We supply power sets to farms and hamlets beside low-head streams, where no engineer lives on site. We need a 10 kW water-turbine generator set that a local fitter can install and look after.

1. Volume is 100 sets a year. Our own shop does plate fabrication and machining. It has no large presses, and this number won't pay for big press dies.
2. Each set must give 10 kW at its terminals from 5 m of net head, using no more than 0.31 m³/s. Net head never exceeds 6 m.
3. Supply is 400 V, three-phase, 50 Hz. Our separate load controller holds the frequency by sending surplus power to heaters.
4. If the load is lost, the set must survive running away until someone shuts the site valve.
5. The case must hold penstock surges of 1.3 bar.
6. The site valve meets the set horizontally: DN300, PN10 drilling, twelve 22 mm holes on 400 mm, one hole at the top.
7. The site's draft tube faces up, 100 mm above a concrete floor: DN250, PN10 drilling, twelve 22 mm holes on 350 mm. It widens to 500 mm over 1.8 m and ends 200 mm under the tailwater.
8. The set travels on a light trailer: at most 1.3 m by 1.3 m, and 1.25 m high.
9. It's lifted whole by a 600 kg hoist.
10. The hut is damp and its roof drips. The generator must meet IP21.
11. Leaves must come out by hand through an opening of at least 100 mm.
12. The generator, and then the turbine's rotating parts, must come out without disconnecting the water pipes.
13. Bearings must last 40,000 hours of continuous running. Regular greasing is acceptable.

The designer's answer:

**What 5 m of water asks for**

I start with the shaft. Allowing for generator losses, 10 kW at the terminals needs about 11 kW of shaft power. At 80% turbine efficiency that takes 0.28 m³/s, since 0.28 × 5 × 9.81 = 13.7 kW, which leaves some of the permitted flow in hand. A four-pole generator gives 50 Hz at 1,500 r/min, so the rated torque is 11,000 / 157 = 70 N m. I allow 130 N m for a stalled runner.

Specific speed settles the runner: 1,500 × √11 / 5^1.25 = 665. Francis runners stop at about 450, so one would have to turn at 1,000 r/min. The generator would then need half as much torque again and a larger core, or I'd need a belt. A fixed-blade propeller suits 1,500 r/min directly. I make it 250 mm across on a 110 mm hub, with four blades.

Water passes the runner at 0.28 / 0.040 = 7 m/s. That speed holds 2.5 m of head, half of all we have, so the path below the runner matters. A horizontal shaft would need an elbow there, and a loss factor of 0.3 would waste 0.75 m. I therefore stand the shaft upright, with the draft tube straight below and the generator above.

**Feeding the runner evenly**

A spiral case brings the water round. A cast one needs a pattern and core boxes over a metre across. Our shop has rolls and welders, so I build it from sixteen cones, most of about 20°. Neighbouring cones meet in flat mitres, so each blank can be cut flat and rolled. Halfway round, the bore radius has fallen from 150 to 106 mm, which leaves half the inlet area for half the flow. Plate is 6.35 mm, and 4.76 mm for the last three cones. Pressure doesn't set the wall: at 1.5 bar the hoop stress is 0.15 × 150 / 6.35 = 3.5 MPa.

Two stay rings close the spiral's inner side, with twelve vanes welded between them, 57 mm high. Movable vanes would keep efficiency up at low flow, but they add twelve stems, seals and a linkage. The load controller already holds the speed, so I fix the vanes and accept poorer part-flow efficiency. I expect the flow to leave them 19° off the radius. The swirl then offers 1,000 × 0.28² × tan 19° / (2π × 0.057) = 75 N m against the 70 needed. Below about 18° it would fall short, so a flow calculation must confirm the angle before the vanes are cast.

The vanes and runner are investment cast, the vanes in steel and the runner in 304 stainless. The runner's blades don't overlap when seen from above, so its wax die can part along their edges.

**Keeping half a millimetre at the blade tips**

The throat is bored to 251 mm, which leaves 0.5 mm round the runner. Welding would pull that out of line, so the cover's seat and the throat are machined together after the case is welded and stress relieved. The cover spigot has 0.12 mm of play on diameter and the bearing housing 0.06 mm. At worst they shift the runner 0.09 mm, leaving 0.41 mm before any tilt of the seats or play in the bearings and the runner's bore.

At 6 m the thrust is 59 kPa × 0.049 m² = 2.9 kN. With the weight of shaft and runner I use 3.2 kN. The generator's bearing could carry this through a rigid coupling, but then the tip clearance would depend on every joint up to the generator, and lifting the generator would drop the runner. I give the turbine its own bearings in a cast-iron housing on the cover: two 7208 angular-contact bearings back to back, and a floating 6008 below.

The shaft is 420 stainless. Its weakest driven section is the 28 mm runner seat, 24 mm deep beside the keyway. Taken as a 24 mm round, it sees 48 MPa at 130 N m. A carbon face seal keeps the water down. Leakage goes through a slinger room and a drilled way to the stool, where the attendant can see it through the guards' slots, and two lip seals guard the bearings.

Six rubber-bushed pins on a 124 mm circle join the shafts. Each carries 130 / (6 × 0.062) = 350 N. Their heads pass through the lower half's holes, so the generator lifts off with its pins in place.

**A generator that can run away**

I take runaway as 2.5 times rated speed, 3,750 r/min, an estimate still to be tested. Ordinary wound alternators are commonly rated for only about 1.2 times. They would regulate voltage, but they wouldn't survive item 4. I choose a rotor with twelve magnets under a 1.5 mm glass-fibre band. At runaway the magnets and band press outward with about 0.74 MPa, so the band sees 0.74 × 91 / 1.5 = 45 MPa.

The price is voltage that follows speed: 435 V idle becomes about 1,090 V at runaway. I keep 16 mm between the terminal studs' heads and the box behind them. Should the load controller fail, the farm would get that voltage too, so with each set we supply an overvoltage relay that cuts it off through a contactor. Both must withstand the runaway voltage of a cold set, which is higher still and has yet to be measured, so their types wait for that test.

The frame is 12 inch pipe bored to 290 mm. Its 17 mm wall takes the end-shield screws directly, without flanges. The shields are cast iron. A fan draws air in under a cowl at the top and blows it out through a slotted band. The slots are 10.5 mm high, too low for the 12.5 mm test ball. A kerb round the air holes keeps drips out.

Stool and base are welded from plate, with windows through which bolts and coupling pins are reached. Their seats are cut after stress relief. Left open, the windows would leave the turning coupling within reach. Four slotted guards close the stool's, each held by two screws. Their 11 mm slots are 107 mm from the coupling, where ISO 13857 asks for 100 mm. In the base, a plain ring welded inside the legs shuts off the coupling and leaves the bolts free. Outside it, four 11 mm holes through the base ring still open less than 50 mm from the coupling, where the standard asks for 80 mm. Before release they must shrink to 10 mm, for which 20 mm is enough. The turbine's grease nipple would be shut in too, so a pipe carries it out through a slot. Bearings, seals, keys, fasteners, gland and lifting eyes are bought.

**Putting it together**

The case is welded, machined, pressure tested and painted. Shaft, bearings, seals, cover, flow cone and runner are built as one unit and lowered in, and the stool follows. In the generator, the balanced rotor stands in the lower shield while the stator comes down over it on guide rods. Brass strips hold the 1.5 mm air gap against the magnets' pull until the upper shield is on. The finished generator is lowered onto the stool, and the coupling pins go in from below. The stool's guards follow, and the grease pipe is screwed in last.

**Check against the brief**

- Volume and shop: met. The large parts need rolls, welding and machining, but no large press dies.
- 10 kW within 0.31 m³/s: to be tested. I calculate 0.28 m³/s, and only with the specified draft tube.
- 400 V, 50 Hz: frequency is met at 1,500 r/min. Voltage is to be tested. I expect 400 V at 14.4 A into a resistive load, about 435 V idle when warm and more when cold. Inductive loads need capacitors.
- Runaway: to be tested. The set has no brake, so only the site valve ends it.
- 1.3 bar: met by calculation. The cover is the most stressed flat part, at roughly 50 MPa under 1.5 bar, where its steel yields at 225 MPa. Every case is proved at 1.5 bar.
- Inlet and outlet: both drillings and the 100 mm height are met, with twelve 22 mm holes each, on 400 and 350 mm. The inlet flange is only 14 mm thick. At 1.5 bar, 19 kN on a 44 mm arm bends it with about 26 MPa, well under the same yield. It isn't fit for PN10 duty, and a safe bolt torque must be worked out before release.
- Trailer size: met, at about 1,085 × 1,175 × 1,120 mm.
- Hoist: met on mass, which I estimate at 450 to 495 kg. If both share the load evenly, each eye sees up to 2.45 kN in a straight pull, or 2.45 × √2 = 3.5 kN along a sling at 45°. M12 eyes would bear the first but not the second, so they are M16, rated at 4.9 kN at that slant, on 36 mm pillars and with their rings in the sling's plane. A proof lift is to be done.
- IP21: to be tested. Against the damp, the winding's varnish has still to be specified.
- Hand opening: the size is met, 120 mm at its narrowest. But the farthest vanes are nearly 0.9 m round the case, beyond an arm's reach, so a second opening must be added opposite the first.
- Removal with pipes connected: met. Eight bolts free the generator. With the grease pipe and the stool's guards off, eight more free the stool, and six the cover with shaft and runner.
- 40,000 hours: met by calculation for the thrust pair. With a catalogue rating of about 32 kN and an equivalent load of 0.57 × 3.2 = 1.82 kN, life is about 60,000 hours, and 0.7 kN of radial load besides would still leave 40,000. The guide bearing isn't shown to last. Rated at about 17 kN, it can take 1.1 kN for that long, which 0.3 kN sideways on the overhung runner would cause, so the runner's side load must be worked out. The generator's smaller bearing, rated at about 33 kN, would last over 90,000 hours even under the magnets' full 1.6 kN pull, and the larger one longer. Grease life in the shielded generator bearings is to be tested.

One weakness mustn't be left to the site. A short circuit draws only about 52 A sustained by my estimate, so before the first delivery we must measure it and choose a sensitive breaker to supply with the set. The model has neither that breaker nor the overvoltage relay and its contactor, which stand apart from the set.

design.py (build123d, millimetres) builds the pieces and their assembly, and ends with product, the parts list, where each made piece names the folder of its shop programs. Its other words: bodies: what moves as one, the first standing still; joins: how the copies of a body hold; joints: a tree, each at 0 in the pose drawn; after: joints that move first; order: each copy with the way it comes from, and how far; show: about six seconds of the product at work; stands: false if it is held, hung or bolted down; mounted: what a wall, door or bench holds; along: threaded on before the wire is fixed; in_place: wound, tied or threaded where it sits; yearly: how many are made in a year; spec: the ratings, loads, sizes and flows of such a product; drives: what moves each axis; harnesses: wires and cables with their ends, holds and runs, cut to length. Part 1 of 4:

FILE: design.py
"""Vertical spiral-case micro hydro turbine generator: 10 kW at 5 m of head, 1500 r/min, 400 V."""
import functools
import math

from build123d import *


# Stock thicknesses
SHEET, PLATE_5, PLATE_6, PLATE_10, PLATE_13, PLATE_19, PLATE_32 = 1.52, 4.76, 6.35, 9.53, 12.7, 19.05, 31.75
GASKET, GASKET_LEFT = 2, 0.8  # the share of its thickness that a tightened gasket keeps
WELD_GAP, SADDLE_GAP = 0.1, 0.2
SPIGOT_PLAY, WELDED_PLAY = 0.06, 0.12  # off the spigot's diameter: between turned pieces, and where one is a machined weldment
BEARING_GRIP = 0.012  # k5 seats
HUB_PLAY = 0.02  # off the shaft under a keyed hub
CAST_FILLET, DRAFT = 3, 2
EDGE_BREAK, BRUSHED_EDGE = 0.5, 0.3  # where a hand meets machined edges, and the cut edges of sheet
CIRCLIP_GROOVE, CENTRE_HOLE = 1.85, (3.15, 6.7, 7)  # DIN 471; DIN 332 A: pilot, mouth, depth

# Spiral case. Wrap angles run clockwise from -Y, as the water does.
CASE_Z = 328
INLET_R = 150 + PLATE_6
INLET_Y = 438
SEAMS = [  # wrap angle, radius to the section's middle, outside radius of the section
    (0, INLET_Y, INLET_R), (13, 433, 153), (34.5, 425, 148), (54.5, 418, 141), (74.5, 413, 135), (95, 409, 128),
    (117, 408, 125), (138, 408, 121), (158, 405, 116), (178, 402, 112), (198, 399, 108), (218, 396, 103),
    (238, 392, 98), (258, 388, 92), (278, 385, 87), (304, 376, 82), (347, 350, 76)]
SHELLS = len(SEAMS) - 1
TAIL_SHELL = 14  # from here on the tight cones are of thinner plate
FLANGE_X, FLANGE_D, FLANGE_T, FLANGE_CIRCLE, FLANGE_HOLE, FLANGE_HOLES, FLANGE_BLEND = 531, 445, 14, 400, 22, 12, 8
PIPE_END_X = FLANGE_X + 9
TONGUE_X = 140
SOCKET_X, SOCKET_D, SOCKET_BORE, SOCKET_TOP, SOCKET_LENGTH = 252, 40, 19.05, 547, 70
SOCKET_FOOT_D, SOCKET_FOOT, SOCKET_BLEND = 50, 7, 4.5
G_HALF, G_HALF_PITCH, SOCKET_THREAD, PLUG_SINK, PLUG_LENGTH = 20.955, 1.814, 22, 8, 10  # ISO 228 G1/2
DRAIN_SOCKET_Z, DRAIN_SOCKET_LENGTH = 129, 50  # under the gauge socket
DRAIN_PLUG, DRAIN_RING = (14, 26, 4, 19, 8), (21, 26, 1.5)  # DIN 910: thread, collar and its height, hexagon and its height; DIN 7603
PORT_SHELL, PORT_NECK_D, PORT_NECK_WALL, PORT_REACH = 14, 139.7, PLATE_6, 97
PORT_D, PORT_T, PORT_RECESS, PORT_CIRCLE, PORT_BOLTS, PORT_START = 196, 18.5, 10, 174, 6, 45
PORT_HOLE_D, PORT_THREAD, PORT_GASKET = 120, 13, 3
PORT_COVER_AT = PORT_T + GASKET_LEFT * PORT_GASKET
STRAP_SHELL, STRAP_X, STRAP_WIDTH, STRAP_SLOPE = 15, 110, 94, 30

# Stay rings, guide vanes and outlet
RING_TOP, VANE_HEIGHT, RING_LAP, COVER_THREAD = 376, 57, 8, 20
VANE_TOP = RING_TOP - PLATE_32
VANE_Z = VANE_TOP - VANE_HEIGHT
RING_BOTTOM = VANE_Z - PLATE_19
SEAT_Z = RING_TOP - 1
VANES, VANE_START, VANE_NOSE_R, VANE_CHORD, VANE_CAMBER, VANE_SETTING = 12, -62, 282, 160, 28, 66
VANE_SECTION = (13, 10, 3)  # thickness at the middle, nose and tail
VANE_LAND, VANE_STEP = 100, 1.5  # the length of its top that is welded; the rest is lower, and clears the flow cone
WELL_PIPE_D, WELL_PIPE_WALL, WELL_PIPE_LENGTH, WELL_HOLE_D, WELL_PIPE_R, WELL_PIPE_TURN = 14.287, 2.5, 125, 14.5, 291, VANE_START + 93.5  # 9/16 inch tube, in line with a vane's nose
THROAT_D, THROAT_PIPE_D, THROAT_BELL = 251, 273.05, 18  # 10 inch pipe
OUTLET_Z, OUTLET_D, OUTLET_T, OUTLET_CIRCLE, OUTLET_RECESS = 100, 395, 18, 350, 8
THROAT_Z = OUTLET_Z + OUTLET_T - OUTLET_RECESS

# Feet: radius to the plate's middle
FEET = [(498, 395, 538), (456, 350, 486), (437, 340, 470), (425, 338, 452)]
FOOT_START = -88.5
FOOT_LENGTH, FOOT_WIDTH, FOOT_CORNER, ANCHOR_SPAN, ANCHOR_D = 265, 132, 6, 212, 20
RIB_SPAN, RIB_FOOT = 126, 128
WEB_HEIGHT, WEB_LEAN, WEB_INSET = 145, 7, 4

# Head cover and stool
COVER_D, COVER_TOP, COVER_CIRCLE, COVER_BOLTS = 500, 390, 450, 6
COVER_Z, COVER_SPIGOT_D, COVER_LAND, GASKET_WIDTH = 366, 400, 5, 30
COVER_RECESS_D, COVER_FLOOR, STOOL_THREAD, HOUSING_THREAD, CONE_THREAD = 280, 385, 15.5, 10, 13
STOOL_D, STOOL_BORE, STOOL_CIRCLE, STOOL_BOLTS, STOOL_SPIGOT = 375, 268, 316, 8, 4
POST_Z, POST_TOP, STOOL_TOP = 402.5, 495.5, 510.5
POSTS, POST_START, POST_R, POST_WIDTH, POST_RIB_R = 4, -111, 170, 84, 138
STOOL_BOLT_START = POST_START + 180 / STOOL_BOLTS
SCUPPER, SCUPPER_TURN = (14, 6), POST_START + 135  # width, height; in the middle of a window
GUARD_Z, GUARD_TOP, GUARD_GAP, GUARD_SLOTS, GUARD_STEP, GUARD_SLOT = 404.5, 510, 1, 11, 5.5, (76, 11)  # just over the cover bolts' heads; gap and step in degrees; slot: height, width
GUARD_SCREW_Z, GUARD_SCREWS = 503, [POST_START + 360 / POSTS * k + turn for k in range(POSTS) for turn in (7, 83)]
HOUSING_FLANGE_D, HOUSING_TOP, CAP_D, CAP_TOP = 266, 393, 132, 412

# Turbine bearings and seals
HOUSING_Z, HOUSING_D, HOUSING_NECK_D, HOUSING_LEAD, HOUSING_CIRCLE, HOUSING_SCREWS = 276, 110, 115, 7, 200, 6
END_CIRCLE, END_SCREWS, END_THREAD = 95, 4, 14
GUIDE_BEARING, GUIDE_BEARING_Z = (40, 68, 15), 315  # 6008: bore, outside, width
THRUST_BEARING, THRUST_BEARING_Z = (40, 80, 18), 350  # 7208 B, a pair back to back
LOCKNUT_Z = THRUST_BEARING_Z + 2 * THRUST_BEARING[2]
LOCKNUT_PITCH, LOCKNUT_THREAD, LOCKNUT_RELIEF = 1.5, 11, (37.7, 3)  # relief: diameter, width
CAP_GAP, CAP_SINK, CAP_NOTCH, LIP_SEAL_Z, LIP_SEAL_D, LIP_SEAL_T = 0.6, 6.5, 12.7, 403, 52, 7
NIPPLE_Z, NIPPLE_TURN, NIPPLE_R, NIPPLE_SPOT, NIPPLE_THREAD, GREASE_WAY = 403, SCUPPER_TURN, 57, 14, 7, (3, 25)  # the spot face on the cap takes the nipple's pipe; way: diameter, depth
GREASE_PIPE_D, GREASE_PIPE_BORE, GREASE_PIPE_THREAD, GREASE_PIPE_REACH, GREASE_PIPE_SLANT, GREASE_PIPE_FLATS = 10, 5, 9, 150, 10, (8, 136, 142)  # flats: across, from and to
LEAK_WAY, PURGE_WAY = (45, 286, 12), (135, 311, 30)  # angle round the shaft; height and slant of the port in the housing's bore
WAY_D, WAY_PORT_D = 7, 5
RELIEF_D, RELIEF_PITCH, RELIEF_LENGTH, RELIEF_THREAD = 8, 1, 5.5, 8  # the valve on the purge way
CONE_R, CONE_WALL, CONE_LIP, CONE_LEDGE_R, CONE_PAD, CONE_BLEND, CONE_CIRCLE, CONE_SCREWS = 70, 6, 4, 62, 30, 18, 368, 6
SEAL_PLATE_Z, SEAL_FACE_Z, SEAL_SEAT_D, SEAL_SEAT_T, SEAL_ROOM_D, SEAL_PLATE_SINK = 243, 268, 50, 8, 62, 9
SEAL_ROOF_Z, SEAL_VENT_D, SEAL_VENT_DEPTH = 270, 6, 27
SEAL_GRIP, BELLOWS_WALL, SEAL_SPRING, SEAL_FACE = 0.45, 3, (46, 3, 3), (44, 48, 8)  # spring: mean diameter, wire, turns; face: nose, back, height
LEAK_FLOOR_Z, LEAK_ROOM_D, SLINGER_Z, SLINGER_D, SLINGER_T = 280, 56, 285, 52, 3
HOUSING_CLIP_Z, HOUSING_CLIP_D, HOUSING_CLIP_GROOVE = 305.6, 71, 2.65  # DIN 472, the upper stop of the two lip seals
SEAL_SPIGOT_TOP = 290
HOUSING_RING, HOUSING_RING_Z, HOUSING_GROOVE = (110, 3), 375, 4  # O-ring: bore, cord; its height; its groove's width
SEAL_RING, SEAL_RING_Z, SEAL_GROOVE = (64, 2.5), 280, 3.15
CAP_RING, CAP_RING_Z, CAP_GROOVE = (77, 2), 389.5, 2.65

# Turbine shaft and runner
SHAFT_Z, SHAFT_TOP, SEAL_SHAFT_D, COLLAR_D, LIP_SHAFT_D, TURBINE_CLIP_D = 123, 478, 35, 48, 38, 37.5
RUNNER_Z, RUNNER_TOP, RUNNER_D, HUB_D, RUNNER_BORE, BLADES = 164, 240, 250, 110, 28, 4
HUB_WALL, HUB_BOSS_D, HUB_WEB, BLADE_TAIL, BLADE_FILLET = 10, 52, 14, 2.4, 4
BLADE_SECTIONS = [(42, 72, 49, 12, 4.5), (70, 96, 33, 9.5, 3), (100, 125, 24, 7.5, 2), (130, 156, 19, 5.5, 1.5)]  # radius, chord, angle, thickness, camber
RUNNER_THREAD, RUNNER_RELIEF = 20, (16.4, 5)
RUNNER_NUT_Z = RUNNER_Z - 21
BELLOWS_LENGTH = SEAL_FACE_Z - SEAL_FACE[2] - RUNNER_TOP
SPINNER_Z, SPINNER_BAND, SPINNER_ROOM_D, SPINNER_THREAD, TOMMY_D, TOMMY_Z = 102, 10, 44, 24, 8, 114
SPINNER_NOSE_D, SPINNER_R = 24, 62
RUNNER_KEY, COUPLING_KEY, GENERATOR_KEY, FAN_KEY, CORE_KEY = (8, 7, 56, 4), (10, 8, 50, 5), (12, 8, 45, 5), (16, 10, 32, 6), (16, 10, 80, 6)  # DIN 6885 A: width, height, length, depth in the shaft
RUNNER_KEY_Z, COUPLING_KEY_Z, GENERATOR_KEY_Z, FAN_KEY_Z = 203, 447, 509.5, 660

# Pin coupling
COUPLING_D, COUPLING_Z, COUPLING_HUB_D, COUPLING_FLANGE_Z = 160, 415, 90, 460
COUPLING_FACE_Z, UPPER_HALF_Z, UPPER_FLANGE_TOP, UPPER_HALF_TOP, UPPER_HUB_D = 480, 483, 516, 533, 76
COUPLING_BORE, UPPER_BORE, PINS, PIN_CIRCLE, PIN_D, BUSH_D, BUSH_LENGTH = 35, 42, 6, 124, 14, 26, 20
PIN_SHANK, PIN_RELIEF, PIN_THREAD, PIN_HEAD = 17, (7.7, 2.5), 20, (19.05, 6)  # relief: diameter, width; head: across flats, height
BUSH_GRIP, BUSH_PLAY = 0.4, 0.2  # a bush is tight on its pin, and slides in the lower half
SET_SCREW_Z, UPPER_SET_SCREW_Z = 437, 523.5
KEY_TURN = 45  # where the keys point at rest

# Generator base
BASE_TOP, BASE_BORE, BASE_HOLE_CIRCLE, BASE_HOLE_START = 522.5, 188, 236, 26
LEGS, LEG_START, LEG_INNER_R, LEG_FOOT_R, LEG_HEAD_R, LEG_TOP = 4, -108, 111, 183, 160, 599
BASE_GUARD_D, BASE_GUARD_HOLE = 200, (10, 5.5)  # hole: diameter, height over the base ring
MOUNT_CIRCLE, MOUNT_START, PILOT_D = 230, LEG_START + 45, 150

# Generator housing
FRAME_D, FRAME_BORE = 323.85, 290  # 12 inch pipe with a 7/8 inch wall
SHIELD_Z, FRAME_Z, FRAME_TOP, UPPER_SHIELD_TOP, UPPER_SHIELD_D = 606, 697, 943, 950, 321
WINDOWS, WINDOW_START, WINDOW_WIDTH, WINDOW_Z, WINDOW_HEIGHT, WINDOW_CORNER, WINDOW_DEPTH = 6, -93.5, 97, 660, 38, 5, 42
BAND_FIELDS, BAND_START, SLOT_COLUMNS, SLOT_ROWS, SLOT_STEP, SLOT_RISE, SLOT_Z, SLOT_SIZE = 4, -103, 6, 4, 10.2, 16, 654.5, (23.5, 10.5)
SLOT_CORNER = 1.5
BAND_SEAM, BAND_GAP, BAND_PLAY = BAND_START + 135, 1, 0.6  # the play is for the paint
BAND_SCREWS = [(BAND_SEAM + side * 4, z) for side in (-1, 1) for z in (620, 688)]
COWL_D, COWL_Z, COWL_TOP, LID_Z, LID_TOP, LID_CORNER = 313, 955, 1051, 1047, 1056, 3.2
EYES, EYE_R, EYE_START = 2, 133, -80
CUP_D, CUP_Z = 135, 535

# Inside the generator
PILOT_Z, SHIELD_FLOOR, SHIELD_INNER_R, SHIELD_SPIGOT, FRAME_WALL, FRAME_LAND_D, FRAME_RECESS = 600, 616, 136, 5, 22.225, 288, 14
MOUNT_PAD, FLOOR_RIB, BAND_THREAD = 28, (9, 12), 10  # rib: width, height
WEEP_D, WEEP_CIRCLE, WEEP_START = 8, 236, LEG_START + 20
TIE_CIRCLE, TIE_START, TIE_SINK, TIE_THREAD = 307, WINDOW_START + 180 / WINDOWS, 9, 20
TOP_CIRCLE, TOP_SCREWS, TOP_THREAD = 304, 8, 15
TOP_START = EYE_START + 180 / TOP_SCREWS
NOSE_BORE = 86
LOWER_BEARING, LOWER_BEARING_Z, ROTOR_CLIP_D = (45, 100, 25), 555, 42.5  # 6309, shielded and greased for life
UPPER_BEARING, UPPER_BEARING_Z = (35, 80, 21), 950  # 6307, likewise
WAVE_SPRING_T, WAVE_SPRING, WAVES, WAVE_PRESS = 3, (70, 79, 0.8), 4, 0.2  # fitted height; bore, outside and strip; how far it is drawn into each seat
CUP_CIRCLE, CUP_SCREWS, CUP_SINK, CUP_FLOOR, CUP_ROOM_D, CUP_PLAY = 117, 4, 7, 9, 90, 0.1
DECK_Z, SPIGOT_BORE, ROOF_RELIEF = 941, 272, (66, 3)  # relief: diameter, depth
UPPER_BOSS_D, UPPER_HUB_TOP, EYE_PILLAR_D, EYE_THREAD, AIR_HOLES, AIR_HOLE_D, AIR_CIRCLE = 112, 983, 36, 28, 6, 52, 196
EYE_WEB, KERB, KERB_R = (15, 98), (10, 30), 135  # each: width at the root, height
FAN_Z, FAN_HUB_TOP, FAN_TOP, FAN_D, FAN_DISC, FAN_HUB_D, FAN_BORE, FAN_BLADES, FAN_BLADE = 640, 680, 696, 256, 6, 86, 54, 10, (58, 7)
FAN_SCREW_Z, FAN_DISC_AT_HUB = 664, 10
BAFFLE_BORE, BAFFLE_CIRCLE, BAFFLE_SCREWS, BAFFLE_THREAD = 190, 281, 3, 9
CORE_Z, CORE_LENGTH, STATOR_BORE, CORE_GRIP, LAMINATION = 770, 100, 186, 0.08, 0.5
DUCTS, DUCT_SIZE = 12, (4.5, 40)  # depth, width
LOCK_TURN, LOCK_NOTCH = 90, (4.5, 8.5)  # where a set screw through the frame keeps the core from turning; depth, width
SLOTS, SLOT_MOUTH, SLOT_INNER, SLOT_OUTER = 36, 3, (95, 8), (117, 11.8)  # radius and width at each end of a slot
LINER, LINER_CUFF, LINER_R, WEDGE_T = 0.25, 5, 2, 2
BELT, COIL_SPAN, FIRST_SLOT = 3, 9, 8  # slots to a phase and pole; slots to a pole; where phase U begins
SLOT_PITCH = 360 / SLOTS
WINDING_START, GROUP_ARC = FIRST_SLOT * SLOT_PITCH, (COIL_SPAN + BELT - 1) * SLOT_PITCH
INNER_HEAD, OUTER_HEAD = (97.5, 118.5, 31, 56), (120.5, 138, 6, 33)  # the two tiers of coil heads: radii, and heights past the core
HEAD_CORNER, HEAD_LAP = 6, 4  # lap: degrees past the outer slots
JUMPER_D, JUMPER_AT, JUMPER_DIVE = 4, (123, 37), 8  # radius and height past the core; degrees in which it dives into a head
SEPARATOR_ARC, SEPARATOR_HEIGHT = 64, 28
PHASE_START, PHASE_FINISH, STAR_POINT = (111, INNER_HEAD[3], 5), (128.5, OUTER_HEAD[3], 285), (131, 41, 70)  # radius, height past the core, angle from the first slot
START_LACING, START_TIES = (123, 48), [(2, 95), (2, 35), (1, 95), (1, 50), (1, 5)]  # radius and height of the leads; phase and angle of each tie
FINISH_LACING, FINISH_TIES = (134.5, 36.5), [(0, 195), (0, 255), (1, 195), (1, 255)]
CORE_KEY_Z = CORE_Z + CORE_LENGTH / 2
ROTOR_SHAFT_Z, ROTOR_COLLAR_D, ROTOR_NECK_D, ROTOR_GRIP = UPPER_HALF_Z + 2, 66, 44, 0.05
ROTOR_BORE, ROTOR_D, ROTOR_HOLE_D, ROTOR_HOLE_CIRCLE = 58, 166, 24, 104
END_RING_BORE, END_RING_CIRCLE, END_RING_SCREWS, END_RING_THREAD = 134, 150, 4, 10
MAGNET_T, ROTOR_BAND_T, POLES, POLE_MAGNETS, MAGNET_ARC, MAGNET_GAP = 7, 1.5, 4, 3, 24, 0.5
SPACER_R, SPACER_T, SPACER_WIDTH, SPACER_SLOT = 80.5, 8, 26.5, 26.6

# Terminal box, in its own frame: X outward from the shaft, Y across
BOX_TURN, BOX_Z, BOX_BACK, BOX_FRONT, BOX_WIDTH, BOX_HEIGHT, BOX_CHAMFER = 173, 895, 173, 252, 330, 188, (21.5, 16)
BOX_DEPTH = BOX_FRONT - BOX_BACK
BRACKET_WIDTH, BRACKET_Z, BRACKET_TOP, BRACKET_R, BRACKET_CORNER = 220, 837, 940, 6.5, 16
BRACKET_HEEL = math.sqrt((FRAME_D / 2) ** 2 - (BRACKET_WIDTH / 2 - PLATE_6) ** 2) - BOX_BACK  # where its legs meet the frame
LID_SCREW_X, LID_ADJUST, LID_SLOT_SPAN, LID_SLOT_Z, DRAIN_SLOT, BOX_GAP = 12, 4, 86, -82, (12, 5), 0.2
RATING_SIZE, RATING_T, RATING_Z, RIVET_SPAN, RIVET_HOLE = (150, 91), 0.61, 25, (134, 80), 3.1
BOX_TAB, TAB_RELIEF, CLINCH_HOLE = 40, 2, 6.4
BOX_LIP, FOAM, FOAM_GAP = (18.5, 34), (10, 3), 2  # the base's lips, from and to; the strip on each, and the room that the lid leaves it
BOX_SCREWS = [(y, z) for y in (-85, 85) for z in (-8, 28)]
LEAD_Z, LEAD_HOLE_D, LEAD_BORE = 18, 22, 12
BOARD_SIZE, BOARD_CORNER, BOARD_Z, BOARD_SCREW_SPAN, STUDS, STUD_PITCH, STUD_SINK = (170, 36, 26), 4, -48, 150, 4, 32, 20
STUD_LENGTH, STUD_THREAD, STUD_HEAD, STUD_HOLE, STUD_POCKET = 32, 27, (12.7, 4), 6.2, (12.9, 20, 3.5)  # head: across flats, height
EARTH_AT, GLAND_AT, GLAND_HOLE = (-58, 22), (-136, -45), 25.3
LID_EARTH_AT, WELD_STUD = (-58, 55), (7.5, 0.8, 12)  # stud: flange and its height, length

# Metric fasteners
PITCH = {4: 0.7, 5: 0.8, 6: 1, 8: 1.25, 10: 1.5, 12: 1.75, 16: 2, 20: 2.5}
CLEAR = {4: 4.5, 5: 5.5, 6: 6.6, 8: 9, 10: 11, 12: 13.5, 16: 17.5}
HEXAGON = {6: (10, 4, 5.2), 10: (16, 6.4, 8.4), 16: (24, 10, 14.8), 20: (30, 12.5, 18)}  # across flats, head, nut
CAP_HEAD = {5: (8.5, 4), 6: (10, 5), 8: (13, 6)}  # head, key
PAN_HEAD = {4: (8, 3.1), 5: (9.5, 3.7), 6: (12, 4.6)}
WASHER = {10: (10.5, 20, 2), 20: (21, 37, 3)}
SPRING_WASHER, CONICAL_WASHER = {10: (10.2, 18.1, 2.2), 16: (16.2, 27.4, 3.5)}, (6.4, 14, 1.5)  # DIN 127 and DIN 6796 M6, pressed flat
LUG_T = 1

ON_FLOOR = (Align.CENTER, Align.CENTER, Align.MIN)
HANGING = (Align.CENTER, Align.CENTER, Align.MAX)
FLIP = Rot(180, 0, 0)


# ---- Places ----

def up(z, turn=0):
    return Pos(0, 0, z) * Rot(0, 0, turn)


def circle_of(count, d, z=0, start=0, down=False):
    """Places evenly round the shaft; down: their Z points to the floor."""
    return [up(z, start + 360 / count * k) * Pos(d / 2, 0, 0) * (FLIP if down else Location()) for k in range(count)]


def radial(r, z, turn=0):
    """A place whose Z points away from the shaft."""
    return up(z, turn) * Pos(r, 0, 0) * Rot(0, 90, 0)


def facing(x, y, z):
    """A place in the terminal box whose Z points to its front."""
    return Pos(x, y, z) * Rot(0, 90, 0)


def seam_middle(k):
    wrap, reach, _ = SEAMS[k]
    return Vector(0, -reach, CASE_Z).rotate(Axis.Z, -wrap)


@functools.cache
def cone(n):
    """Frame (X downstream, Y outward), length, first radius and half angle of shell n; 0 is the inlet pipe.
    Neighbours touch one sphere at their seam, so they meet in a flat mitre."""
    start, r = (seam_middle(n - 1), SEAMS[n - 1][2]) if n else (Vector(PIPE_END_X, -INLET_Y, CASE_Z), INLET_R)
    run = seam_middle(n) - start
    return Plane(start, x_dir=run, z_dir=(0, 0, 1)), run.length, r, math.asin((r - SEAMS[n][2]) / run.length)


def shell_wall(n):
    return PLATE_6 if n < TAIL_SHELL else PLATE_5


def cone_radius(n, x, depth=0):
    _, _, r, taper = cone(n)
    return (r - depth) / math.cos(taper) - x * math.tan(taper)


@functools.cache
def mitre(k):
    """The plane of seam k, facing downstream."""
    (before, _, _, a), (after, _, r, b) = cone(k), cone(k + 1)
    way = before.x_dir / math.cos(a) + after.x_dir / math.cos(b)
    return Plane(after.origin + way * (r * (math.tan(a) + math.tan(b)) / way.dot(way)), x_dir=(0, 0, 1), z_dir=way)


def belly(point):
    """Height of the case's underside over a point of the floor."""
    past = lambda k: (point - mitre(k).origin).dot(mitre(k).z_dir) >= 0
    n = min((n for n in range(SHELLS) if (n == 0 or past(n - 1)) and not past(n)), key=lambda n: abs(cone(n)[0].to_local_coords(point).Y))
    local = cone(n)[0].to_local_coords(point)
    return CASE_Z - math.sqrt(cone_radius(n, local.X) ** 2 - local.Y ** 2)


def foot_place(k):
    return up(0, FOOT_START - 360 / len(FEET) * k) * Pos(FEET[k][0], 0, 0)


def rib_place(n):
    """Ribs 1 and 2 stand on the first foot, 3 and 4 on the second, and so on."""
    return foot_place((n - 1) // 2) * Pos(0, (RIB_SPAN - PLATE_6) / 2 * (1 if n % 2 else -1), PLATE_19)


def port_place(out=0):
    frame, length, _, _ = cone(PORT_SHELL)
    return frame.location * Plane((length / 2, PORT_REACH + out, 0), x_dir=(0, 0, 1), z_dir=(0, 1, 0)).location


def port_holes(z=0):
    return circle_of(PORT_BOLTS, PORT_CIRCLE, z, PORT_START)


def well_pipe_place(z):
    return up(z, WELL_PIPE_TURN) * Pos(WELL_PIPE_R, 0, 0)


def way_mouth(way, z):
    return up(z, way[0]) * Pos(END_CIRCLE / 2, 0, 0)


def way_holes(way):
    """A way in the bearing housing's wall, as (place, diameter, depth): the riser from the flange, and the port that is drilled into it through the bore's lower mouth."""
    turn, z, slant = way
    port = radial(GUIDE_BEARING[1] / 2, z - HOUSING_Z, turn) * Rot(0, 180 - slant, 0) * up(WAY_PORT_D)
    wall = (END_CIRCLE - GUIDE_BEARING[1]) / 2 / math.cos(math.radians(slant))
    return [(way_mouth(way, HOUSING_TOP - HOUSING_Z), WAY_D, HOUSING_TOP - z + 1), (port, WAY_PORT_D, round(wall + WAY_PORT_D))]


def grease_pipe_place(base=0):
    """The pipe's seat on the bearing cap. Its Z rises outward, over the stool's lower ring."""
    return radial(NIPPLE_R, NIPPLE_Z - base, NIPPLE_TURN) * Rot(0, -GREASE_PIPE_SLANT, 0)


def strap_plane():
    """Tangent to the tail's inner shoulder: X level, Y up the slope."""
    frame, _, _, taper = cone(STRAP_SHELL)
    across = Vector(0, 0, 1).rotate(Axis.X, STRAP_SLOPE)
    normal = across * math.cos(taper) + Vector(math.sin(taper), 0, 0)
    touch = Vector(STRAP_X, 0, 0) + across * cone_radius(STRAP_SHELL, STRAP_X, -WELD_GAP)
    return Plane(frame.location * Plane(touch, x_dir=Vector(0, 0, 1).cross(normal), z_dir=normal).location)


# ---- Sketches and cutters ----

class R(float):
    """A corner's radius, where a plain number is a chamfer."""


def half_section(points, base=0):
    """A section to revolve about Z: corners (radius, height) or (radius, height, chamfer or R), with base moved to zero."""
    corners, rounds = [], []
    for before, (r, z, *edge), after in zip(points[-1:] + points[:-1], points, points[1:] + points[:1]):
        here = Vector(r, z - base)
        if edge and isinstance(edge[0], R):
            rounds.append((here, edge.pop()))
        corners += [here + Vector(p[0] - r, p[1] - z).normalized() * edge[0] for p in (before, after)] if edge else [here]
    with BuildSketch(Plane.XZ) as sketch:
        with BuildLine():
            Polyline([corner for corner, after in zip(corners, corners[1:] + corners[:1]) if corner != after], close=True)
        make_face()
        for corner, radius in rounds:
            fillet(sketch.vertices().sort_by_distance(corner)[0], radius)
    return sketch.sketch


def lean(height):
    """What a cast wall of that height gains by its draft."""
    return round(height * math.tan(math.radians(DRAFT)), 1)


def groove(d, floor_d, z, width):
    """The corners of a ring groove about height z, going up."""
    return [(d / 2, z - width / 2), (floor_d / 2, z - width / 2), (floor_d / 2, z + width / 2), (d / 2, z + width / 2)]


def shaft_section(base, steps):
    """Steps (diameter, top, lead-in) from the lower end upward. Each lead-in points away from the collar, the thickest step."""
    points, z, collar = [(0, base)], base, steps.index(max(steps))
    for k, (d, top, lead) in enumerate(steps):
        points += [(d / 2, z, lead) if lead and k <= collar else (d / 2, z), (d / 2, top, lead) if lead and k >= collar else (d / 2, top)]
        z = top
    return half_section(points + [(0, z)], base)


def bent_strip(plane, points, t, r):
    """The edge of a sheet bent along the middle line through points, with inside radius r."""
    with BuildSketch(plane) as sketch:
        with BuildLine():
            FilletPolyline(points, radius=r + t / 2)
        trace(line_width=t)
    return sketch.sketch


def hexagon(across_flats, z=0):
    with BuildSketch(Plane.XY.offset(z)) as sketch:
        RegularPolygon(across_flats / 2, 6, major_radius=False)
    return sketch.sketch


def annulus(d, bore, z=0):
    with BuildSketch(Plane.XY.offset(z)) as sketch:
        Circle(d / 2)
        Circle(bore / 2, mode=Mode.SUBTRACT)
    return sketch.sketch


def foil(plane, chord, camber, thickness, nose, tail):
    """A cambered water section along X with a round nose at -X."""
    with BuildSketch(plane) as sketch:
        with BuildLine():
            back = ThreePointArc((-chord / 2, nose / 2), (0, camber + thickness / 2), (chord / 2, tail / 2))
            face = ThreePointArc((-chord / 2, -nose / 2), (0, camber - thickness / 2), (chord / 2, -tail / 2))
            ThreePointArc(back @ 0, (-chord / 2 - 0.45 * nose, 0), face @ 0)
            Line(back @ 1, face @ 1)
        make_face()
    return sketch.sketch


def blade_foil(plane, chord, thickness, camber):
    """A runner blade's section along X: a round nose at -X and a round tail, with the two sides tangent to both."""
    nose, tail = 0.3 * thickness, BLADE_TAIL / 2
    rise, wedge = math.degrees(math.atan(4 * camber / chord)), math.degrees(math.atan(2 * (thickness - nose - tail) / chord))
    with BuildSketch(plane) as sketch:
        with BuildLine():
            front = CenterArc((nose - chord / 2, 0), nose, 90 + rise + wedge, 180 - 2 * wedge)
            rear = CenterArc((chord / 2 - tail, 0), tail, wedge - rise - 90, 180 - 2 * wedge)
            Spline(rear @ 1, (0, camber + thickness / 2), front @ 0, tangents=(rear % 1, front % 0))
            Spline(front @ 1, (0, camber - thickness / 2), rear @ 0, tangents=(front % 1, rear % 0))
        make_face()
    return sketch.sketch


def cut(tool, places):
    with Locations(*places):
        add(tool, mode=Mode.SUBTRACT)


def cutter(points):
    with BuildPart() as tool:
        revolve(half_section([(0, points[0][1]), *points, *([(0, points[-1][1])] if points[-1][0] else [])]), Axis.Z)
    return tool.part


def drilled(d, depth):
    """A drilled hole down from Z = 0, with the drill's point."""
    return cutter([(d / 2, 0), (d / 2, -depth), (0, -depth - 0.3 * d)])


def through(d, depth):
    return cutter([(d / 2, 0), (d / 2, -depth)])


def deburred(d, depth):
    """A through hole with both mouths broken."""
    return cutter([(d / 2 + EDGE_BREAK, 0), (d / 2, -EDGE_BREAK), (d / 2, EDGE_BREAK - depth), (d / 2 + EDGE_BREAK, -depth)])


def tapped(d, depth, beyond=3):
    """A blind thread, drilled so many pitches deeper."""
    core, floor = (d - PITCH[d]) / 2, -depth - beyond * PITCH[d]
    return cutter([(d / 2, 0), (d / 2, -depth), (core, -depth), (core, floor), (0, floor - 0.6 * core)])


def counterbored(d, sink, depth):
    r = CAP_HEAD[d][0] / 2 + 0.5
    return cutter([(r, 0), (r, -sink), (CLEAR[d] / 2, -sink), (CLEAR[d] / 2, -depth)])


def countersunk(d, depth):
    return cutter([(1.12 * d, 0), (CLEAR[d] / 2, CLEAR[d] / 2 - 1.12 * d), (CLEAR[d] / 2, -depth)])


def centre_hole():
    pilot, mouth, depth = CENTRE_HOLE
    return cutter([(mouth / 2, 0), (pilot / 2, (pilot - mouth) / 2 / math.tan(math.radians(30))), (pilot / 2, -depth), (0, -depth - 0.3 * pilot)])


def keyseat(key, d, z):
    cut(make_key(key), [radial(d / 2 - key[3], z)])


def keyway(key, d, length):
    """A broached keyway up from Z = 0."""
    Box(keyway_top(key, d), key[0], length, align=(Align.MIN, Align.CENTER, Align.MIN), mode=Mode.SUBTRACT)


def key_top(key, d):
    return d / 2 - key[3] + key[1]


def keyway_top(key, d):
    return key_top(key, d) + 0.3


# ---- Spiral case ----

OVERRUN = 45  # of a cone past its seams, before the mitres are cut


def cone_section(n, depth):
    """The wall of shell n."""
    ends = (-OVERRUN if n else 0, cone(n)[1] + OVERRUN)
    with BuildSketch() as sketch:
        Polygon(*[(x, cone_radius(n, x, depth)) for x in ends], *[(x, cone_radius(n, x)) for x in ends[::-1]], align=None)
    return sketch.sketch


def mouth(n, x):
    """The opening toward the vanes: both lips are cut square and stand on the stay rings with their inner edge."""
    r = cone_radius(n, x, shell_wall(n))
    with BuildSketch(Plane.YZ.offset(x)) as sketch:
        Polygon((0, 0), *[(-3 * math.sqrt(r * r - h * h), 3 * h) for h in (RING_TOP - CASE_Z, RING_BOTTOM - CASE_Z)], align=None)
    return sketch.sketch


def on_shell(n, x, turn, depth=0):
    """A point so deep in shell n's wall, and the wall's normal there, which meets the axis at x. turn: radians from the outer equator."""
    _, _, r, taper = cone(n)
    normal = Vector(math.tan(taper), math.cos(turn), math.sin(turn)).normalized()
    return Vector(x, 0, 0) + normal * (r - x * math.sin(taper) - depth), normal


def shell_end(n, k, turn):
    """The x at which shell n's square-cut edge touches seam k; the last seam is the side of the inlet pipe."""
    frame, xs = cone(n)[0], []
    for depth in (0, shell_wall(n)):
        start, ahead = (frame.from_local_coords(on_shell(n, x, turn, depth)[0]) for x in (0, 1))
        if k < SHELLS:
            xs.append((mitre(k).origin - start).dot(mitre(k).z_dir) / (ahead - start).dot(mitre(k).z_dir))
        else:
            off, way = (Vector(0, v.Y, v.Z) for v in (start - seam_middle(0), ahead - start))
            xs.append((-off.dot(way) - math.sqrt(off.dot(way) ** 2 - way.dot(way) * (off.dot(off) - (INLET_R + SADDLE_GAP) ** 2))) / way.dot(way))
    return min(xs) - WELD_GAP / 2 if k == n else max(xs) + WELD_GAP / 2


def torch_cut(rim, kept):
    """Trims a rolled plate along a closed edge that is square to it, as it is cut in the flat. rim gives the point outside and the normal at an angle; kept lies on what stays."""
    marks = [rim(math.radians(a)) for a in range(0, 360, 5)]
    rails = [Edge.make_spline([point + normal * out for point, normal in marks], periodic=True, parameters=list(range(len(marks) + 1))) for out in (-PLATE_10, 1)]
    parts = split(bisect_by=Face.make_surface_from_curves(*rails), keep=Keep.ALL, mode=Mode.PRIVATE)
    add(parts.solids().sort_by_distance(kept)[0], mode=Mode.REPLACE)


def make_shell(n):
    """Rolled cone n of the spiral, 1 at the inlet. The last runs into the side of the inlet pipe.
    Its edges are ground to a V at fit-up, welded through and ground flush; neither bevel nor bead is drawn"""
    frame, length, _, _ = cone(n)
    crown = on_shell(n, length / 3, math.pi / 2)[0]
    with BuildPart() as shell:
        revolve(cone_section(n, shell_wall(n)), Axis.X)
        loft([mouth(n, -OVERRUN), mouth(n, length + OVERRUN)], ruled=True, mode=Mode.SUBTRACT)
        for k in (n - 1, n):
            torch_cut(lambda turn: on_shell(n, shell_end(n, k, turn), turn), crown)
        if n == PORT_SHELL:  # hand hole
            cut(through(PORT_HOLE_D, PORT_REACH), [frame.location.inverse() * port_place()])
    return shell.part


def make_inlet_pipe():
    frame, length, _, _ = cone(0)
    with BuildPart() as pipe:
        revolve(cone_section(0, PLATE_6), Axis.X)
        extrude(mouth(0, length - TONGUE_X), TONGUE_X + OVERRUN, dir=(1, 0, 0), mode=Mode.SUBTRACT)
        split(bisect_by=Plane(frame.location.inverse() * mitre(0).location), keep=Keep.BOTTOM)
        cut(through(SOCKET_FOOT_D + 2 * WELD_GAP, 20), [Pos(length - SOCKET_X, 0, INLET_R + 1), Pos(length - SOCKET_X, 0, -INLET_R - 1) * FLIP])
    return pipe.part


def make_inlet_flange():
    """Drilled to EN 1092-1 DN300 PN10. The blend to the pipe is turned on it"""
    bore = INLET_R + WELD_GAP
    with BuildPart() as flange:
        revolve(half_section([(bore, -FLANGE_BLEND - 1), (bore + 1.5, -FLANGE_BLEND - 1, EDGE_BREAK), (bore + 1.5, 0), (FLANGE_D / 2, 0, 1.5), (FLANGE_D / 2, FLANGE_T, 1.5), (bore, FLANGE_T, EDGE_BREAK)]), Axis.Z)
        fillet(flange.edges().filter_by(GeomType.CIRCLE).filter_by_position(Axis.Z, 0, 0).sort_by(SortBy.RADIUS)[0], FLANGE_BLEND)
        cut(deburred(FLANGE_HOLE, FLANGE_T), circle_of(FLANGE_HOLES, FLANGE_CIRCLE, FLANGE_T))
    return flange.part


def make_socket(length):
    """The blend to the pipe is turned on its foot"""
    thread_end = length - SOCKET_THREAD
    with BuildPart() as socket:
        revolve(half_section([(SOCKET_BORE / 2, 0), (SOCKET_FOOT_D / 2, 0), (SOCKET_FOOT_D / 2, SOCKET_FOOT), (SOCKET_D / 2, SOCKET_FOOT, R(SOCKET_BLEND)), (SOCKET_D / 2, length, 1),
                              (G_HALF / 2, length, 1), (G_HALF / 2, thread_end), (SOCKET_BORE / 2, thread_end)]), Axis.Z)
    return socket.part


def ring_outline(z):
    """A stay ring's rim, which follows the shell's lip at that height"""
    with BuildSketch() as sketch:
        Polygon(*[Vector(0, math.sqrt((r - PLATE_6) ** 2 - (z - CASE_Z) ** 2) - reach - RING_LAP).rotate(Axis.Z, -wrap) for wrap, reach, r in SEAMS[::-1]], align=None)
    return sketch.sketch


def make_upper_stay_ring():
    """The cover's threads are blind, so no water reaches them."""
    with BuildPart() as ring:
        extrude(ring_outline(RING_TOP), PLATE_32)
        cut(cutter([(COVER_D / 2 + 1, 0), (COVER_D / 2 + 1, SEAT_Z - RING_TOP), (COVER_SPIGOT_D / 2, SEAT_Z - RING_TOP), (COVER_SPIGOT_D / 2, -PLATE_32)]), [up(PLATE_32)])
        cut(tapped(16, COVER_THREAD, 1.5), circle_of(COVER_BOLTS, COVER_CIRCLE, SEAT_Z - VANE_TOP))
        cut(through(WELL_HOLE_D, PLATE_32), [well_pipe_place(PLATE_32)])
    return ring.part


def make_lower_stay_ring():
    with BuildPart() as ring:
        extrude(ring_outline(RING_BOTTOM), PLATE_19)
        Hole(THROAT_D / 2)
        fillet(ring.edges().filter_by(GeomType.CIRCLE).sort_by(Axis.Z)[-1], THROAT_BELL)
        cut(through(WELL_HOLE_D, PLATE_19), [well_pipe_place(PLATE_19)])
    return ring.part


def make_well_pipe():  # drains the well on top of the case through both stay rings
    with BuildPart() as pipe:
        extrude(annulus(WELL_PIPE_D, WELL_PIPE_D - 2 * WELL_PIPE_WALL), WELL_PIPE_LENGTH)
    return pipe.part


def make_guide_vane():  # turns the spiral's flow to 19 degrees off the radius, the swirl that the runner takes out
    with BuildPart() as vane:
        extrude(foil(Plane((VANE_CHORD / 2, 0, 0)), VANE_CHORD, VANE_CAMBER, *VANE_SECTION), VANE_HEIGHT, dir=(0, 0, 1))
        with Locations((VANE_LAND, 0, VANE_HEIGHT)):
            Box(VANE_CHORD, VANE_CHORD, VANE_STEP, align=(Align.MIN, Align.CENTER, Align.MAX), mode=Mode.SUBTRACT)
    return vane.part


def make_throat():
    with BuildPart() as throat:
        extrude(annulus(THROAT_PIPE_D, THROAT_D), RING_BOTTOM - THROAT_Z)
    return throat.part


def make_outlet_flange():  # drilled to EN 1092-1 DN250 PN10
    recess, floor = THROAT_PIPE_D / 2 + WELD_GAP, OUTLET_T - OUTLET_RECESS
    with BuildPart() as flange:
        revolve(half_section([(THROAT_D / 2, 0, EDGE_BREAK), (OUTLET_D / 2, 0, 1.5), (OUTLET_D / 2, OUTLET_T, 1.5), (recess, OUTLET_T, EDGE_BREAK), (recess, floor), (THROAT_D / 2, floor)]), Axis.Z)
        cut(deburred(FLANGE_HOLE, OUTLET_T), circle_of(FLANGE_HOLES, OUTLET_CIRCLE, OUTLET_T, 180 / FLANGE_HOLES))
    return flange.part


def neck_saddle(a):
    """A point of the port neck's saddle, so far round from the top, and the wall's normal. The inner edge stands on the shell."""
    normal = Vector(math.cos(a), math.sin(a))
    inner = normal * (PORT_NECK_D / 2 - PORT_NECK_WALL)
    r = cone_radius(PORT_SHELL, cone(PORT_SHELL)[1] / 2 + inner.Y, -WELD_GAP)
    return normal * PORT_NECK_D / 2 + Vector(0, 0, math.sqrt(r ** 2 - inner.X ** 2) - PORT_REACH), normal


def make_port_neck():
    with BuildPart() as neck:
        extrude(annulus(PORT_NECK_D, PORT_NECK_D - 2 * PORT_NECK_WALL, PORT_RECESS), -PORT_REACH)
        torch_cut(neck_saddle, Vector(PORT_NECK_D / 2, 0, PORT_RECESS))
    return neck.part


def make_port_flange():
    recess, bore = PORT_NECK_D / 2 + WELD_GAP, PORT_NECK_D / 2 - PORT_NECK_WALL
    with BuildPart() as flange:
        revolve(half_section([(recess, 0), (PORT_D / 2, 0, 1.5), (PORT_D / 2, PORT_T, 1), (bore, PORT_T), (bore, PORT_RECESS), (recess, PORT_RECESS)]), Axis.Z)
        cut(tapped(10, PORT_THREAD, 1.5), port_holes(PORT_T))
    return flange.part


def make_port_gasket():
    with BuildPart() as gasket:
        extrude(annulus(PORT_D - 4, PORT_NECK_D - 2 * PORT_NECK_WALL), PORT_GASKET)
        cut(through(CLEAR[10], PORT_GASKET), port_holes(PORT_GASKET))
    return gasket.part


def make_port_cover():
    with BuildPart() as cover:
        Cylinder(PORT_D / 2, PLATE_13, align=ON_FLOOR)
        cut(through(CLEAR[10], PLATE_13), port_holes(PLATE_13))
    return cover.part


def make_tail_strap():
    """Ties the upper stay ring to the shoulder of the tail."""
    plane = strap_plane()
    with BuildPart() as strap:
        with BuildSketch():
            Rectangle(STRAP_WIDTH, (plane.origin.Z - RING_TOP) / plane.y_dir.Z, align=(Align.CENTER, Align.MAX))
        extrude(amount=PLATE_5)
    return strap.part


def make_foot_plate():
    with BuildPart() as plate:
        with BuildSketch():
            RectangleRounded(FOOT_WIDTH, FOOT_LENGTH, FOOT_CORNER)
            with GridLocations(0, ANCHOR_SPAN, 1, 2):
                Circle(ANCHOR_D / 2, mode=Mode.SUBTRACT)
        extrude(amount=PLATE_19)
    return plate.part


def make_foot_rib(n):
    """Its top edge is cut to the belly of the shell above it."""
    reach, inner, outer = FEET[(n - 1) // 2]
    xs = [inner - reach + (outer - inner) * k / 12 for k in range(13)]
    saddle = [(x, min(belly((rib_place(n) * Pos(x, y, 0)).position) for y in (-PLATE_6 / 2, 0, PLATE_6 / 2)) - PLATE_19 - WELD_GAP) for x in xs]
    with BuildPart() as rib:
        with BuildSketch(Plane.XZ):
            with BuildLine():
                Spline(saddle)
                Polyline(saddle[-1], (RIB_FOOT / 2, 0), (-RIB_FOOT / 2, 0), saddle[0])
            make_face()
        extrude(amount=PLATE_6 / 2, both=True)
    return rib.part


def make_foot_web():
    with BuildPart() as web:
        with BuildSketch(Plane.YZ):
            Rectangle(RIB_SPAN - 2 * PLATE_6, WEB_HEIGHT, align=(Align.CENTER, Align.MIN))
        extrude(amount=PLATE_6)
    return web.part


# ---- Head cover, turbine shaft and runner ----

def make_cover_gasket():
    with BuildPart() as gasket:
        extrude(annulus(COVER_CIRCLE + GASKET_WIDTH, COVER_CIRCLE - GASKET_WIDTH), GASKET)
        cut(through(CLEAR[16], GASKET), circle_of(COVER_BOLTS, COVER_CIRCLE, GASKET))
    return gasket.part


def cover_section():
    """The land at its rim seats on the stay ring, so that metal sets the shaft upright and limits the gasket's squeeze."""
    spigot, roof, land, bore = (COVER_SPIGOT_D - WELDED_PLAY) / 2, SEAT_Z + GASKET_LEFT * GASKET, COVER_D / 2 - COVER_LAND, HOUSING_NECK_D / 2
    return half_section([(bore, COVER_Z, 0.5), (spigot, COVER_Z, 1), (spigot, roof), (land, roof), (land, SEAT_Z), (COVER_D / 2, SEAT_Z), (COVER_D / 2, COVER_TOP, 2),
                         (COVER_RECESS_D / 2, COVER_TOP, 0.5), (COVER_RECESS_D / 2, COVER_FLOOR), (bore, COVER_FLOOR, 2)], COVER_Z)


def make_head_cover():
    """The threads for the stool also take the eye bolts, on 4 mm washers, that lift it out with shaft and runner."""
    top = COVER_TOP - COVER_Z
    with BuildPart() as cover:
        revolve(cover_section(), Axis.Z)
        cut(through(CLEAR[16], top), circle_of(COVER_BOLTS, COVER_CIRCLE, top))
        cut(tapped(10, STOOL_THREAD, 2), circle_of(STOOL_BOLTS, STOOL_CIRCLE, top, STOOL_BOLT_START))
        cut(tapped(8, HOUSING_THREAD), circle_of(HOUSING_SCREWS, HOUSING_CIRCLE, COVER_FLOOR - COVER_Z))
        cut(tapped(8, CONE_THREAD), circle_of(CONE_SCREWS, CONE_CIRCLE, down=True))
    return cover.part


def make_bearing_housing():
    """Its flange lies on the head cover and carries the thrust into it. Both seats are bored from above; the guide bearing floats in the lower one.
    Two ways rise in its wall: one lets the face seal's leakage out to the air, where it is seen; the other lets spent grease out from under the guide bearing."""
    r, neck, flange, thrust, guide = HOUSING_D / 2, HOUSING_NECK_D - SPIGOT_PLAY, HOUSING_FLANGE_D / 2, THRUST_BEARING[1] / 2, GUIDE_BEARING[1] / 2
    top = HOUSING_TOP - HOUSING_Z
    with BuildPart() as housing:
        revolve(half_section([(guide, HOUSING_Z, 1.5), (r, HOUSING_Z, 0.5), (r, COVER_Z - HOUSING_LEAD), (neck / 2, COVER_Z),
                              *groove(neck, HOUSING_RING[0], HOUSING_RING_Z, HOUSING_GROOVE), (neck / 2, COVER_FLOOR), (flange, COVER_FLOOR, 0.5), (flange, HOUSING_TOP, 1),
                              (thrust, HOUSING_TOP, 1), (thrust, THRUST_BEARING_Z), (guide, THRUST_BEARING_Z, 1),
                              *groove(2 * guide, HOUSING_CLIP_D, HOUSING_CLIP_Z, HOUSING_CLIP_GROOVE)[::-1]], HOUSING_Z), Axis.Z)
        cut(countersunk(8, HOUSING_TOP - COVER_FLOOR), circle_of(HOUSING_SCREWS, HOUSING_CIRCLE, top))
        cut(tapped(6, END_THREAD), circle_of(END_SCREWS, END_CIRCLE, top) + circle_of(END_SCREWS, END_CIRCLE, down=True))
        for place, d, depth in way_holes(LEAK_WAY) + way_holes(PURGE_WAY):
            cut(drilled(d, depth), [place])
        cut(through(RELIEF_D, RELIEF_THREAD), [way_mouth(PURGE_WAY, top)])
    return housing.part


def cone_back(bore):
    """The flow cone's back, which stays as cast: from its knee down to a ledge round a bore of that radius."""
    knee = HOUSING_D / 2 + CONE_LIP + CONE_R
    arc = CenterArc((knee, -CONE_R), CONE_R + CONE_WALL, 90, math.degrees(math.asin((knee - CONE_LEDGE_R) / (CONE_R + CONE_WALL))))
    fall = JernArc(arc @ 1, arc % 1, CAST_FILLET, -math.degrees(math.atan2(-(arc % 1).Y, -(arc % 1).X)))
    flat = Line(arc @ 0, (COVER_SPIGOT_D / 2 - CONE_PAD - CONE_BLEND, CONE_WALL))
    TangentArc(flat @ 1, (COVER_SPIGOT_D / 2 - CONE_PAD, COVER_Z - VANE_TOP), tangent=flat % 1)
    return arc + fall + Line(fall @ 1, (bore, (fall @ 1).Y))


def make_flow_cone():  # turns the water from the vanes down onto the hub
    rim, bore, pad, top = COVER_SPIGOT_D / 2 - 1, HOUSING_D / 2 + 0.25, COVER_SPIGOT_D / 2 - CONE_PAD, COVER_Z - VANE_TOP
    knee = HOUSING_D / 2 + CONE_LIP + CONE_R
    with BuildPart() as flow:
        with BuildSketch(Plane.XZ):
            with BuildLine():
                Polyline((knee, 0), (rim, 0), (rim, top), (pad, top))
                Polyline(cone_back(bore) @ 1, (bore, -CONE_R), (knee - CONE_R, -CONE_R))
                CenterArc((knee, -CONE_R), CONE_R, 90, 90)
            make_face()
        revolve(axis=Axis.Z)
        cut(countersunk(8, top), circle_of(CONE_SCREWS, CONE_CIRCLE, down=True))
    return flow.part

def make_bearing_cap():
    """Its spigot clamps the outer rings of the thrust pair. The lip seal goes in from below, so grease presses it onto its shoulder."""
    spigot, under, top, lip = (THRUST_BEARING[1] - SPIGOT_PLAY) / 2, HOUSING_TOP + CAP_GAP, CAP_TOP - LOCKNUT_Z, LIP_SHAFT_D / 2 + 1
    pipe = grease_pipe_place(LOCKNUT_Z)
    with BuildPart() as cap:
        revolve(half_section([(spigot - 5, LOCKNUT_Z), (spigot, LOCKNUT_Z, 0.5), *groove(2 * spigot, CAP_RING[0], CAP_RING_Z, CAP_GROOVE),
                              (spigot, under), (CAP_D / 2, under), (CAP_D / 2, under + 3), (HOUSING_D / 2, CAP_TOP),
                              (lip, CAP_TOP), (lip, LIP_SEAL_Z + LIP_SEAL_T), (LIP_SEAL_D / 2, LIP_SEAL_Z + LIP_SEAL_T), (LIP_SEAL_D / 2, LIP_SEAL_Z, 0.5), (spigot - 5, LIP_SEAL_Z)], LOCKNUT_Z), Axis.Z)
        cut(counterbored(6, CAP_SINK, top), circle_of(END_SCREWS, END_CIRCLE, top))
        cut(through(NIPPLE_SPOT, NIPPLE_SPOT), [pipe * up(NIPPLE_SPOT)])  # spot face, thread and grease way
        cut(tapped(GREASE_PIPE_D, GREASE_PIPE_THREAD + 1, 1.5), [pipe])
        cut(drilled(*GREASE_WAY), [pipe])
        with BuildSketch(*[Plane(way_mouth(way, top)) for way in (LEAK_WAY, PURGE_WAY)]):  # notches over the housing's two ways
            SlotCenterPoint((CAP_NOTCH, 0), (0, 0), CAP_NOTCH)
        extrude(amount=-top, mode=Mode.SUBTRACT)
    return cap.part


def make_grease_pipe():
    """Carries the grease nipple out through a slot of the stool's guard. It is unscrewed by its flats before guard and stool come off."""
    r, bore, end, (flats, low, high) = GREASE_PIPE_D / 2, GREASE_PIPE_BORE / 2, GREASE_PIPE_REACH, GREASE_PIPE_FLATS
    with BuildPart() as pipe:
        revolve(half_section([(bore, -GREASE_PIPE_THREAD), (r, -GREASE_PIPE_THREAD, 1), (r, end, 0.5), (3, end), (3, end - NIPPLE_THREAD), (bore, end - NIPPLE_THREAD)]), Axis.Z)
        with Locations(Pos(flats / 2, 0, low), Pos(-flats / 2, 0, low) * Rot(0, 0, 180)):
            Box(r, 2 * r, high - low, align=(Align.MIN, Align.CENTER, Align.MIN), mode=Mode.SUBTRACT)
    return pipe.part


def between_screws(r, z):
    """Places round the seal plate; whichever way it is fitted, one of them faces the leak way."""
    return [radial(r, z - SEAL_PLATE_Z, LEAK_WAY[0] + 360 / END_SCREWS * k) for k in range(END_SCREWS)]


def make_seal_plate():  # carries the face seal's seat, and catches what leaks past it
    r, spigot, seat_top, shaft = HOUSING_D / 2, GUIDE_BEARING[1] - SPIGOT_PLAY, SEAL_FACE_Z + SEAL_SEAT_T, SEAL_SHAFT_D / 2 + 1.5
    with BuildPart() as plate:
        revolve(half_section([(SEAL_ROOM_D / 2, SEAL_PLATE_Z, 1), (r, SEAL_PLATE_Z, 1), (r, HOUSING_Z, 0.5), (spigot / 2, HOUSING_Z), *groove(spigot, SEAL_RING[0], SEAL_RING_Z, SEAL_GROOVE),
                              (spigot / 2, SEAL_SPIGOT_TOP, 1), (LEAK_ROOM_D / 2, SEAL_SPIGOT_TOP), (LEAK_ROOM_D / 2, LEAK_FLOOR_Z), (shaft, LEAK_FLOOR_Z), (shaft, seat_top),
                              (SEAL_SEAT_D / 2, seat_top), (SEAL_SEAT_D / 2, SEAL_ROOF_Z, 1), (SEAL_ROOM_D / 2, SEAL_ROOF_Z)], SEAL_PLATE_Z), Axis.Z)
        cut(counterbored(6, SEAL_PLATE_SINK, HOUSING_Z - SEAL_PLATE_Z), circle_of(END_SCREWS, END_CIRCLE, down=True))
        cut(drilled(SEAL_VENT_D, SEAL_VENT_DEPTH), between_screws(r, SEAL_FACE_Z))  # air leaves by these, and water flushes the seal's faces
        cut(through(WAY_PORT_D, (spigot - LEAK_ROOM_D) / 2 + 1), between_screws(spigot / 2, LEAK_WAY[1]))
    return plate.part


TURBINE_SEAT_D = THRUST_BEARING[0] + BEARING_GRIP
